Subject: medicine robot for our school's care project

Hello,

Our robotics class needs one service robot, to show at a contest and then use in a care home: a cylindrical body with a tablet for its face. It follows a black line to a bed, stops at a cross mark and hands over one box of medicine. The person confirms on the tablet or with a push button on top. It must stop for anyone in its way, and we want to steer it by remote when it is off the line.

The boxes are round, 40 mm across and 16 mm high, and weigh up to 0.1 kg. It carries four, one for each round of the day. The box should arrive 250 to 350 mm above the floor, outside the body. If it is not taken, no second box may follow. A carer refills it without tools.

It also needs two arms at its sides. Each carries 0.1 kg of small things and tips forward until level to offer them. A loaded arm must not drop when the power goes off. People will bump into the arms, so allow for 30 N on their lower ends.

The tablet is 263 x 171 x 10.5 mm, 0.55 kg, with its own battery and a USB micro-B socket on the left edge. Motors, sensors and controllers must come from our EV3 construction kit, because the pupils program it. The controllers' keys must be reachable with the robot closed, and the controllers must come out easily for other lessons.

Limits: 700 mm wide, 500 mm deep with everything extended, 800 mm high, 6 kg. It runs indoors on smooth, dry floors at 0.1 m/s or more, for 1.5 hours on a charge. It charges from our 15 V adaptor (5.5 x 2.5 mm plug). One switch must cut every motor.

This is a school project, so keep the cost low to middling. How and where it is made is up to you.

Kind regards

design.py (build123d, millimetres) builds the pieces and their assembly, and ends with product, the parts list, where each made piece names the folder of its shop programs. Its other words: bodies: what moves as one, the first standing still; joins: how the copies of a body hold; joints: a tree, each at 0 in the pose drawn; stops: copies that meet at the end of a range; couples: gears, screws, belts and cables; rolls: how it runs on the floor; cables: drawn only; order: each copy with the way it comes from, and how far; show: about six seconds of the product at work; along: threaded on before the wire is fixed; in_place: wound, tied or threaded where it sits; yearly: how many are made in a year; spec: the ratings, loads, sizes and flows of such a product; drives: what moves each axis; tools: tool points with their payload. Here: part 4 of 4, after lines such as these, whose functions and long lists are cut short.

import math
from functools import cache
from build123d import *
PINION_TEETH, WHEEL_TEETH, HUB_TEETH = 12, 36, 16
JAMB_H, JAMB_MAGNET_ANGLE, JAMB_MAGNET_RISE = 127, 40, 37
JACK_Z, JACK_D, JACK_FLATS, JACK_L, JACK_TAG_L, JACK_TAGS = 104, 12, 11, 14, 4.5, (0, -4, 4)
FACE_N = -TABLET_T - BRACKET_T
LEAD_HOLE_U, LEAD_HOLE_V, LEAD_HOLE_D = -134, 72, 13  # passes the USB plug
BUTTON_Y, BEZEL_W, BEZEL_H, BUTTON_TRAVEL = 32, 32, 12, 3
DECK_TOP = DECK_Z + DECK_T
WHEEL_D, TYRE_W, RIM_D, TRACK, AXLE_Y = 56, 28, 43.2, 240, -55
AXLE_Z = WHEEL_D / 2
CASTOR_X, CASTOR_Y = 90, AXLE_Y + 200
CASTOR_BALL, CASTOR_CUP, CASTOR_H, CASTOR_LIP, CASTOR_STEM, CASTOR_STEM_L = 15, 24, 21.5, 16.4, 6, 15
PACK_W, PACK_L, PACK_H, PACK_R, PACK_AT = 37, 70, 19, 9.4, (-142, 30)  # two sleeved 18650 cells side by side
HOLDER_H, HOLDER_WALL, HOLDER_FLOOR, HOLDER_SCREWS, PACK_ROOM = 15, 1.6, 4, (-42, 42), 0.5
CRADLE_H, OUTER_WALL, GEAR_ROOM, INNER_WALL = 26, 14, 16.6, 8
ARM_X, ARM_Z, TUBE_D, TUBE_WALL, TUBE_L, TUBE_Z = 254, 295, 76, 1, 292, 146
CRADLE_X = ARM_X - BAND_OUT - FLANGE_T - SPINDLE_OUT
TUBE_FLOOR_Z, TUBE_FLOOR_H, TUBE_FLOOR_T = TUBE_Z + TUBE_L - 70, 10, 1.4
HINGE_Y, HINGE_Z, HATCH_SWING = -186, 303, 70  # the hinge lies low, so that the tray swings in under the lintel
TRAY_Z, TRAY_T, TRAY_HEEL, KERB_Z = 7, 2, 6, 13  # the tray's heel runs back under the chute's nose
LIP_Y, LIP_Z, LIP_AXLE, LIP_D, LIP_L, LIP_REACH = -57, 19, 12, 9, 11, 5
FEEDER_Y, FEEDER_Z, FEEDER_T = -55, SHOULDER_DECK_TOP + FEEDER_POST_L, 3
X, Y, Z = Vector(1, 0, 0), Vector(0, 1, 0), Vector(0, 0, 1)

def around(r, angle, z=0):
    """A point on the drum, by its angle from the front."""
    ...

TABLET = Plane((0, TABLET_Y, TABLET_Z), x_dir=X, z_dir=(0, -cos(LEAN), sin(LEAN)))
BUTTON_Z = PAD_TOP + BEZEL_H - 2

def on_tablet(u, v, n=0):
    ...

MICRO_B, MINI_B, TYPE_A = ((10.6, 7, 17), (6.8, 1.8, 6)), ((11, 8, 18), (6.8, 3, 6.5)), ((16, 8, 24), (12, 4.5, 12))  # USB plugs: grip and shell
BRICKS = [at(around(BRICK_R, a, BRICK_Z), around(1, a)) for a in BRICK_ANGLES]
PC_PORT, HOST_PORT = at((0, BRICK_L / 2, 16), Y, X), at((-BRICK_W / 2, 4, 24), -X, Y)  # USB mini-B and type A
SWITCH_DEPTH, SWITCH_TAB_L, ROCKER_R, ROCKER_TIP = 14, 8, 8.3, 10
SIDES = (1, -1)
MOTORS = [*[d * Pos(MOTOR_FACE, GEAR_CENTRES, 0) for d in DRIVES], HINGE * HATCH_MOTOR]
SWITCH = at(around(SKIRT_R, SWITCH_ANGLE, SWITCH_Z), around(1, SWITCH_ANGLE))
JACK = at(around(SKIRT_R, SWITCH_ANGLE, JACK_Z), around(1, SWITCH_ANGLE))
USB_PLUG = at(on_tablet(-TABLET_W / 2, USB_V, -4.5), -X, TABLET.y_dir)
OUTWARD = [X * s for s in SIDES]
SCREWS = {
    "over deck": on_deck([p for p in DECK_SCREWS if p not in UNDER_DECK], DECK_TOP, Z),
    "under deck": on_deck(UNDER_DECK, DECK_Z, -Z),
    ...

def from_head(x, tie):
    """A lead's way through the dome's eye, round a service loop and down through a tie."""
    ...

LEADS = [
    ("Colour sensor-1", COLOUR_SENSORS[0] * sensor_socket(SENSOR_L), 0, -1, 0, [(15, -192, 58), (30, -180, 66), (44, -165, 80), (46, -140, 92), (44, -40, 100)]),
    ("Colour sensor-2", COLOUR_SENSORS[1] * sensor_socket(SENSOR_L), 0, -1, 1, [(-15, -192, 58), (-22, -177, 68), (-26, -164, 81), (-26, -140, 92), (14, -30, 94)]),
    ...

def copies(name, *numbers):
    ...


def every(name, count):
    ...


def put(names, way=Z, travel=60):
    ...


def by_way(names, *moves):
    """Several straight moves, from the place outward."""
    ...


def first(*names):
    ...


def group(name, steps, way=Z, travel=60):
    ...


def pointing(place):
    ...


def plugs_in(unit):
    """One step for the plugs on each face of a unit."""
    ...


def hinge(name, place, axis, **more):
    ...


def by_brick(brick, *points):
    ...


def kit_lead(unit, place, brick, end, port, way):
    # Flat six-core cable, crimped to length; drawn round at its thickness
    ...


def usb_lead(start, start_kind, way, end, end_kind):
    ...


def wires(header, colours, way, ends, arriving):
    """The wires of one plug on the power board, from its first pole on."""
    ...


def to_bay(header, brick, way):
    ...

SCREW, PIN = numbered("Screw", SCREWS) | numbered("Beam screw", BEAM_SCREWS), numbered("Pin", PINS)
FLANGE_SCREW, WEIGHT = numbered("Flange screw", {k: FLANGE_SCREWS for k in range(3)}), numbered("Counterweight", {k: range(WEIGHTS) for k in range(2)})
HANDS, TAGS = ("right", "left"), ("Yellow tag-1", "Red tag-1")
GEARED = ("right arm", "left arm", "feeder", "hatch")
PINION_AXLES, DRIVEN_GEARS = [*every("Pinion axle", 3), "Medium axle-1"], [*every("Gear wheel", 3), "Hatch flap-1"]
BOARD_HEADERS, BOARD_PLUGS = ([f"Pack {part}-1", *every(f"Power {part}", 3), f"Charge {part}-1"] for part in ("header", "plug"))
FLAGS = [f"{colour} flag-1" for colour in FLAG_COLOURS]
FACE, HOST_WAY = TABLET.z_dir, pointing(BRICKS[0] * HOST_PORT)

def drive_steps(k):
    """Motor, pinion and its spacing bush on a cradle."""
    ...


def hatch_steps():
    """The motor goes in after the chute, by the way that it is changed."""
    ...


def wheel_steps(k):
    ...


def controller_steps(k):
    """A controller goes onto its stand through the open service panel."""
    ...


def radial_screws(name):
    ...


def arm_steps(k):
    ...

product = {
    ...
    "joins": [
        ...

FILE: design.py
        ["Battery strap-1", "Battery holder-1", "tie"], ["Battery strap-1", "Battery pack-1", "tie"], ["Stop switch-1", "Skirt-1", "snap"],
        *[["Tablet-1", seat, "rests"] for seat in ("Dome-1", *every("Tablet pad", 2), *every("Ear bracket", 2))],
    ],
    "joints": [
        *[hinge(f"{hand} wheel", (s * TRACK / 2, AXLE_Y, AXLE_Z), X) for s, hand in zip(SIDES, HANDS)],
        # A castor's ball turns every way; only its rolling ahead is given
        *[hinge(f"{hand} castor", (s * CASTOR_X, CASTOR_Y, CASTOR_BALL / 2), X) for s, hand in zip(SIDES, HANDS)],
        *[hinge(f"{hand} arm", (s * (CRADLE_X - OUTER_WALL / 2), 0, ARM_Z), X, range=[0, 90]) for s, hand in zip(SIDES, HANDS)],
        hinge("feeder", (0, FEEDER_Y, FEEDER_Z - OUTER_WALL / 2), Z),
        hinge("hatch", (0, HINGE_Y, HINGE_Z), -X, range=[0, HATCH_SWING]),
        *[hinge(f"{name} pinion", place.position, axis) for name, place, axis in zip(GEARED, MOTORS, (X, X, Z, -X))],
        # The button keeps no setting: the sensor's own spring, left undrawn, returns it
        {**hinge("button", (0, BUTTON_Y, BUTTON_Z), -Z, range=[0, BUTTON_TRAVEL], holds_by=["Touch plunger-1", "Touch sensor-1"]), "type": "slide"},
        hinge("rocker", SWITCH.position, -Plane(SWITCH).x_dir, range=[0, 2 * ROCKER_TIP], holds_by=["Stop switch rocker-1", "Stop switch-1"]),
    ],
    "stops": [
        *[{"joint": f"{hand} arm", "at": 0, "between": [f"Arm foot-{n}", f"Outrigger-{n}"]} for n, hand in enumerate(HANDS, 1)],
        *[{"joint": "hatch", "at": a, "between": ["Hatch flap-1", "Hatch cradle-1"]} for a in (0, HATCH_SWING)],
        *[{"joint": "button", "at": a, "between": ["Touch plunger-1", "Touch sensor-1"]} for a in (0, BUTTON_TRAVEL)],
    ],
    "couples": [{"follows": f"{name} pinion", "drive": name, "ratio": -WHEEL_TEETH / PINION_TEETH, "between": [f"Pinion-{k + 1}", DRIVEN_GEARS[k]]} for k, name in enumerate(GEARED)],
    "rolls": {"along": [0, -1, 0], "wheels": [*[[f"{hand} wheel", f"Tyre-{n}"] for n, hand in enumerate(HANDS, 1)], *[[f"{hand} castor", f"Castor ball-{n}"] for n, hand in enumerate(HANDS, 1)]]},
    # Speeds are those in use. Torques are the motors' at 9 V, through 3:1 less losses where geared; the pack gives about a sixth less at stall
    "drives": [
        *[{"joint": f"{hand} wheel", "by": [f"Large motor-{n}", f"Large motor hub-{n}"], "rated": 0.2, "peak": 0.4, "speed": 300} for n, hand in enumerate(HANDS, 1)],
        *[{"joint": name, "by": [f"Medium motor-{n}", f"Medium motor output-{n}"], "rated": 0.2, "peak": 0.3, "speed": speed} for n, (name, speed) in enumerate(zip(GEARED, (30, 30, 60, 45)), 1)],
    ],
    "tools": [{"on": "Hatch flap-1", "at": [0, HINGE_Y + LIP_Y / 2, HINGE_Z + TRAY_Z], "payload_kg": 0.1},
              *[{"on": f"Tube floor-{n}", "at": [s * ARM_X, 0, TUBE_FLOOR_Z], "payload_kg": 0.1} for n, s in enumerate(SIDES, 1)]],
    # Rail 7.4 V, 8 A: pack (10 A) > power board (8 A fuse) > stop switch (10 A) > power board (polarity guard, a 4 A fuse to each controller) > bay adapters (5 A). The switch cuts every drive.
    # With all its motors stalled on a full pack, controller 1 draws 3.6 A and controller 2 draws 3.1 A.
    # The controllers take it through the adapters in their bays, and are started and shut down at their own keys, through the rear windows.
    # Charging, from a 15 V adaptor (any up to 24 V does no harm): rear socket > fuse, diode > charger on the board (8.4 V, 1 A, timer, pack thermistor) > main fuse > pack.
    # Controller 1: outputs A, B to the wheel motors; inputs 1, 2 line sensors, 3 ultrasonic, 4 the infrared receiver.
    # Controller 2: outputs A, D to the arm motors, B to the feeder, C to the hatch; inputs 1 the feeder's index sensor, 2 the chute's sensor, 3 the colour sensor under the tablet, 4 the touch button.
    # A box that is not taken tips back under the chute's sensor as the hatch shuts. While that sees one, the feeder does not step: the same dose is offered again, and the tablet calls a carer.
    # The feeder may step once for each report of an empty chute with the hatch shut, and never without a report.
    # Rail 5 V, 0.2 A: from each controller to its sensors and to the motors' encoders, in the same six-core flat leads. No brakes or fans.
    # USB joins controller 2 to controller 1's host port, and controller 1 to the tablet, which runs on its own battery.
    "cables": [
        *[kit_lead(*lead) for lead in LEADS],
        usb_lead(BRICKS[0] * HOST_PORT, TYPE_A, [*by_brick(0, (-80, 18, 14), (-68, 60, -2), (-30, 88, -8)), *by_brick(1, (-22, 94, 4))], BRICKS[1] * PC_PORT, MINI_B),
        usb_lead(USB_PLUG, MICRO_B,
                 [on_tablet(-174, 44, 2), on_tablet(-162, 68, 12), on_tablet(-142, LEAD_HOLE_V, 4), on_tablet(LEAD_HOLE_U - 1.5, LEAD_HOLE_V, FACE_N), on_tablet(-126, LEAD_HOLE_V - 4, -40),
                  (-70, 40, 575), (-6, 74, 610), *from_head(3, 0), (96, 90, 370), (66, 120, 320), (49, 151, 275)], BRICKS[0] * PC_PORT, MINI_B),
        *wires("battery", ("black", "white", "red"), [(114, 4, 124), (80, -20, 124), (0, -36, 116), (-110, -40, 104), (-138, -26, 101)],
               [(PACK_AT[0] + x, PACK_AT[1] - PACK_L / 2, DECK_TOP + HOLDER_H + 3) for x in (3, 0, -3)], Y),
        *wires("switch", ("red", "red"), [(122, 44, 126), (128, 66, 136), (141, 81, 136)], [(SWITCH * Pos(0, y, -SWITCH_DEPTH - SWITCH_TAB_L)).position for y in (-3.5, 3.5)], pointing(SWITCH)),
        *wires("charge", ("black", "red"), [(154, 57, 118), (136, 66, 116), (141, 81, 104)], [(JACK * Pos(0, y, -JACK_L - JACK_TAG_L)).position for y in JACK_TAGS[1::-1]], pointing(JACK)),
        *to_bay("first", 0, [(150, 16, 130), (90, 34, 144), (36, 76, 138)]),
        *to_bay("second", 1, [(152, 40, 134), (90, 54, 156), (-12, 72, 146)]),
    ],
    "order": [
        first("Chassis deck-1"), put(every("Shell bracket", 4), -Z, 70), *wheel_steps(0), *wheel_steps(1), put(every("Outer rail", 2), -Z, 70), put(SCREW["over deck"], Z, 20),
        *[step for k in (0, 1) for step in (put([f"Wheel rim-{k + 1}", f"Tyre-{k + 1}"], -Z, 60), put(f"Wheel axle-{k + 1}", OUTWARD[k], 140))],
        *group("sensors", [first("Sensor post-1"), put(PIN["sonar"] + PIN["receiver"], -X, 20), put(["Ultrasonic sensor-1", *every("Ultrasonic eye", 2)], -X, 40), put("Infrared receiver-1", -X, 40),
                           *plugs_in("Ultrasonic sensor-1"), *plugs_in("Infrared receiver-1")], Z, 30),
        *[step for k in (0, 1) for step in group(f"{HANDS[k]} stand", [first(f"Controller stand-{k + 1}"), put(PIN[f"controller {k}"], pointing(BRICKS[k]), 20)], Z, 100)],
        put([*every("Tower post", 4), *every("Outrigger stand", 2), "Battery holder-1"], Z, 100), put(SCREW["under deck"], -Z, 90),
        *group("front beam", [
            first("Cross beam-1"), put("Line bracket-1", -Y, 20), put(SCREW["line bracket"], Y, 20), put(every("Skid link", 2), Y, 20), put(SCREW["skid links"], -Y, 40),
            *[step for k in (0, 1) for step in (put(PIN[f"line {k}"], OUTWARD[k], 20), put([f"Colour sensor-{k + 1}", f"Sensor lens-{k + 1}"], OUTWARD[k], 30), *plugs_in(f"Colour sensor-{k + 1}"),
                                                put(PIN[f"skid {k}"], OUTWARD[k], 20), put(f"Skid-{k + 1}", OUTWARD[k], 20))]], -Y, 70),
        put(SCREW["front beam"], -Y, 60), {"put": ["Cross beam-2"], "path": [[0, 5, 0], [0, 0, -40]]}, put(SCREW["rear beam"], Y, 20),
        put(every("Standoff", 4), Z, 30), put(every("Standoff screw", 4), -Z, 90), *group("board", [first("Power board-1"), put(BOARD_HEADERS, Z, 20)], Z, 200), put(every("Board screw", 4), Z, 200),
        put(BOARD_PLUGS, Z, 200), put("Battery pack-1", Z, 200), {"put": ["Battery strap-1"], "in_place": "tied"},
        put("Skirt-1", Z, 220), *radial_screws("skirt"),
        put(["Charging socket-1", "Socket contacts-1"], pointing(JACK), 30), by_way("Socket nut-1", pointing(JACK) * -20, Z * 120),
        put(["Stop switch-1", "Stop switch rocker-1"], pointing(SWITCH), 40),
        *[put(f"Outrigger-{k + 1}", OUTWARD[k], 60) for k in (0, 1)], put(SCREW["outriggers"], Z, 150), put(every("Red pin", 2), -Z, 20),
        *group("lower wall", [first("Lower wall-1"), *[step for k in (0, 1) for step in group(
            f"{HANDS[k]} jamb", [first(f"Door jamb-{k + 1}"), put(copies("Magnet", 2 * k + 1, 2 * k + 2), around(1, SIDES[k] * JAMB_MAGNET_ANGLE), 20)], Z, 130)]], Z, 120),
        *[put(f"Panel jamb-{k + 1}", -pointing(SCREWS[f"panel top {k}"][0]), 5) for k in (0, 1)],
        *group("shoulder deck", [
            first("Shoulder deck-1"), *group("right shoulder", drive_steps(0)), *group("left shoulder", drive_steps(1)),
            *group("hatch", hatch_steps()),
            put([*copies("Tower post", 5, 6, 7, 8), *every("Feeder post", 3)], Z, 120), put(SCREW["under shoulder deck"], -Z, 20),
            put(PIN["index"], -Y, 20), *group("index sensor", [first("Colour sensor-4", "Sensor lens-4"), *plugs_in("Colour sensor-4")], -Y, 30),
            *group("feeder", [*drive_steps(2), put("Gear wheel-3", X, 40), put("Feeder floor-1", Z, 20), put(copies("Countersunk screw", 7, 8), Z, 20),
                              *group("rotor", [first("Feeder rotor-1"), put(FLAGS, -Z, 20)], Z, 30), put("Spindle-3", Z, 70), put(FLANGE_SCREW[2], Z, 30), put("Set screw-3", -Y, 90)], Z, 190),
            put(every("Countersunk screw", 6), Z, 90)], Z, 60),
        put(SCREW["over shoulder deck"], Z, 200), *arm_steps(0), *arm_steps(1),
        *group("cover", [first("Upper wall-1"), put("Upper strap-1", -Y, 10), put(["Seam strip-1", *every("Side strip", 2)], -Z, 20), put("Rub peg-1", X, 20), put("Rub peg-2", -X, 20), put("Hoop-1", Z, 40),
                         put("Top former-1", Z, 20), put("Collar-1", Z, 20)], Z, 180),
        {"put": every("Cable tie", 3), "in_place": "tied"},
        *controller_steps(0), *controller_steps(1), by_way("Host plug-1", HOST_WAY * 14, Z * 66, HOST_WAY * -26, pointing(BRICKS[0]) * 70),
        *group("service panel", [first("Panel skirt-1"), put("Panel wall-1", Y, 10)], Y, 60), *radial_screws("panel foot"), *radial_screws("panel top"),
        *group("head", [
            first("Dome-1"), put("Top pad-1", Z, 30), put(["Touch sensor-1", "Touch plunger-1"], -Z, 240), by_way("Long pin-11", X * 18, Z * -200),
            *plugs_in("Touch sensor-1"), put("Button bezel-1", Z, 30), put("Short axle-1", Z, 20), put("Black gear-3", Z, 20),
            *group("ledge sensor", [first("Colour sensor-3", "Sensor lens-3"), *plugs_in("Colour sensor-3")], -Y, 50),
            *[step for n in (1, 2) for step in group(f"{HANDS[n - 1]} ear", [
                first(f"Ear bracket-{n}"), put(f"Ear disc-{n}", FACE, 20), put(f"Medium axle-{n + 1}", FACE, 30), put(f"Bush-{n}", -FACE, 20), put(f"Black gear-{n}", FACE, 30), put(f"Grey gear-{n}", FACE, 30)], FACE, 80)],
            put([*every("Tablet pad", 2), *copies("Magnet", 9, 10)], FACE, 80)], Z, 40),
        put(SCREW["head"], Z, 150),
        {"group": "tablet", "steps": [first("Tablet-1", "Display-1"), put(copies("Magnet", 11, 12), -FACE, 20)]}, {"put": ["@tablet"], "path": [list(TABLET.y_dir * 12), list(FACE * 90)]}, put("USB plug-1", -X, 50),
        *group("door", [first("Belly door-1"), put(copies("Magnet", 5, 6, 7, 8), Y, 30)], -Y, 130),
    ],
    "show": [  # the hatch opens before the feeder steps
        {"move": {"hatch": HATCH_SWING, "roll": 290}, "seconds": 2},
        {"move": {"hatch": 0}, "seconds": 1.6},
        {"move": {"feeder": 90, "right arm": 45, "left arm": 45}, "seconds": 1.5},
        {"move": {"button": BUTTON_TRAVEL}, "seconds": 0.2},
        {"move": {"button": 0, "right arm": 0, "left arm": 0}, "seconds": 1.5},
    ],
    "spec": {"grams": 4770, "size": [620, 452, 701], "volts": 7.4, "watts": 10, "run_hours": 1.5},  # mass, power and running time are estimates
}
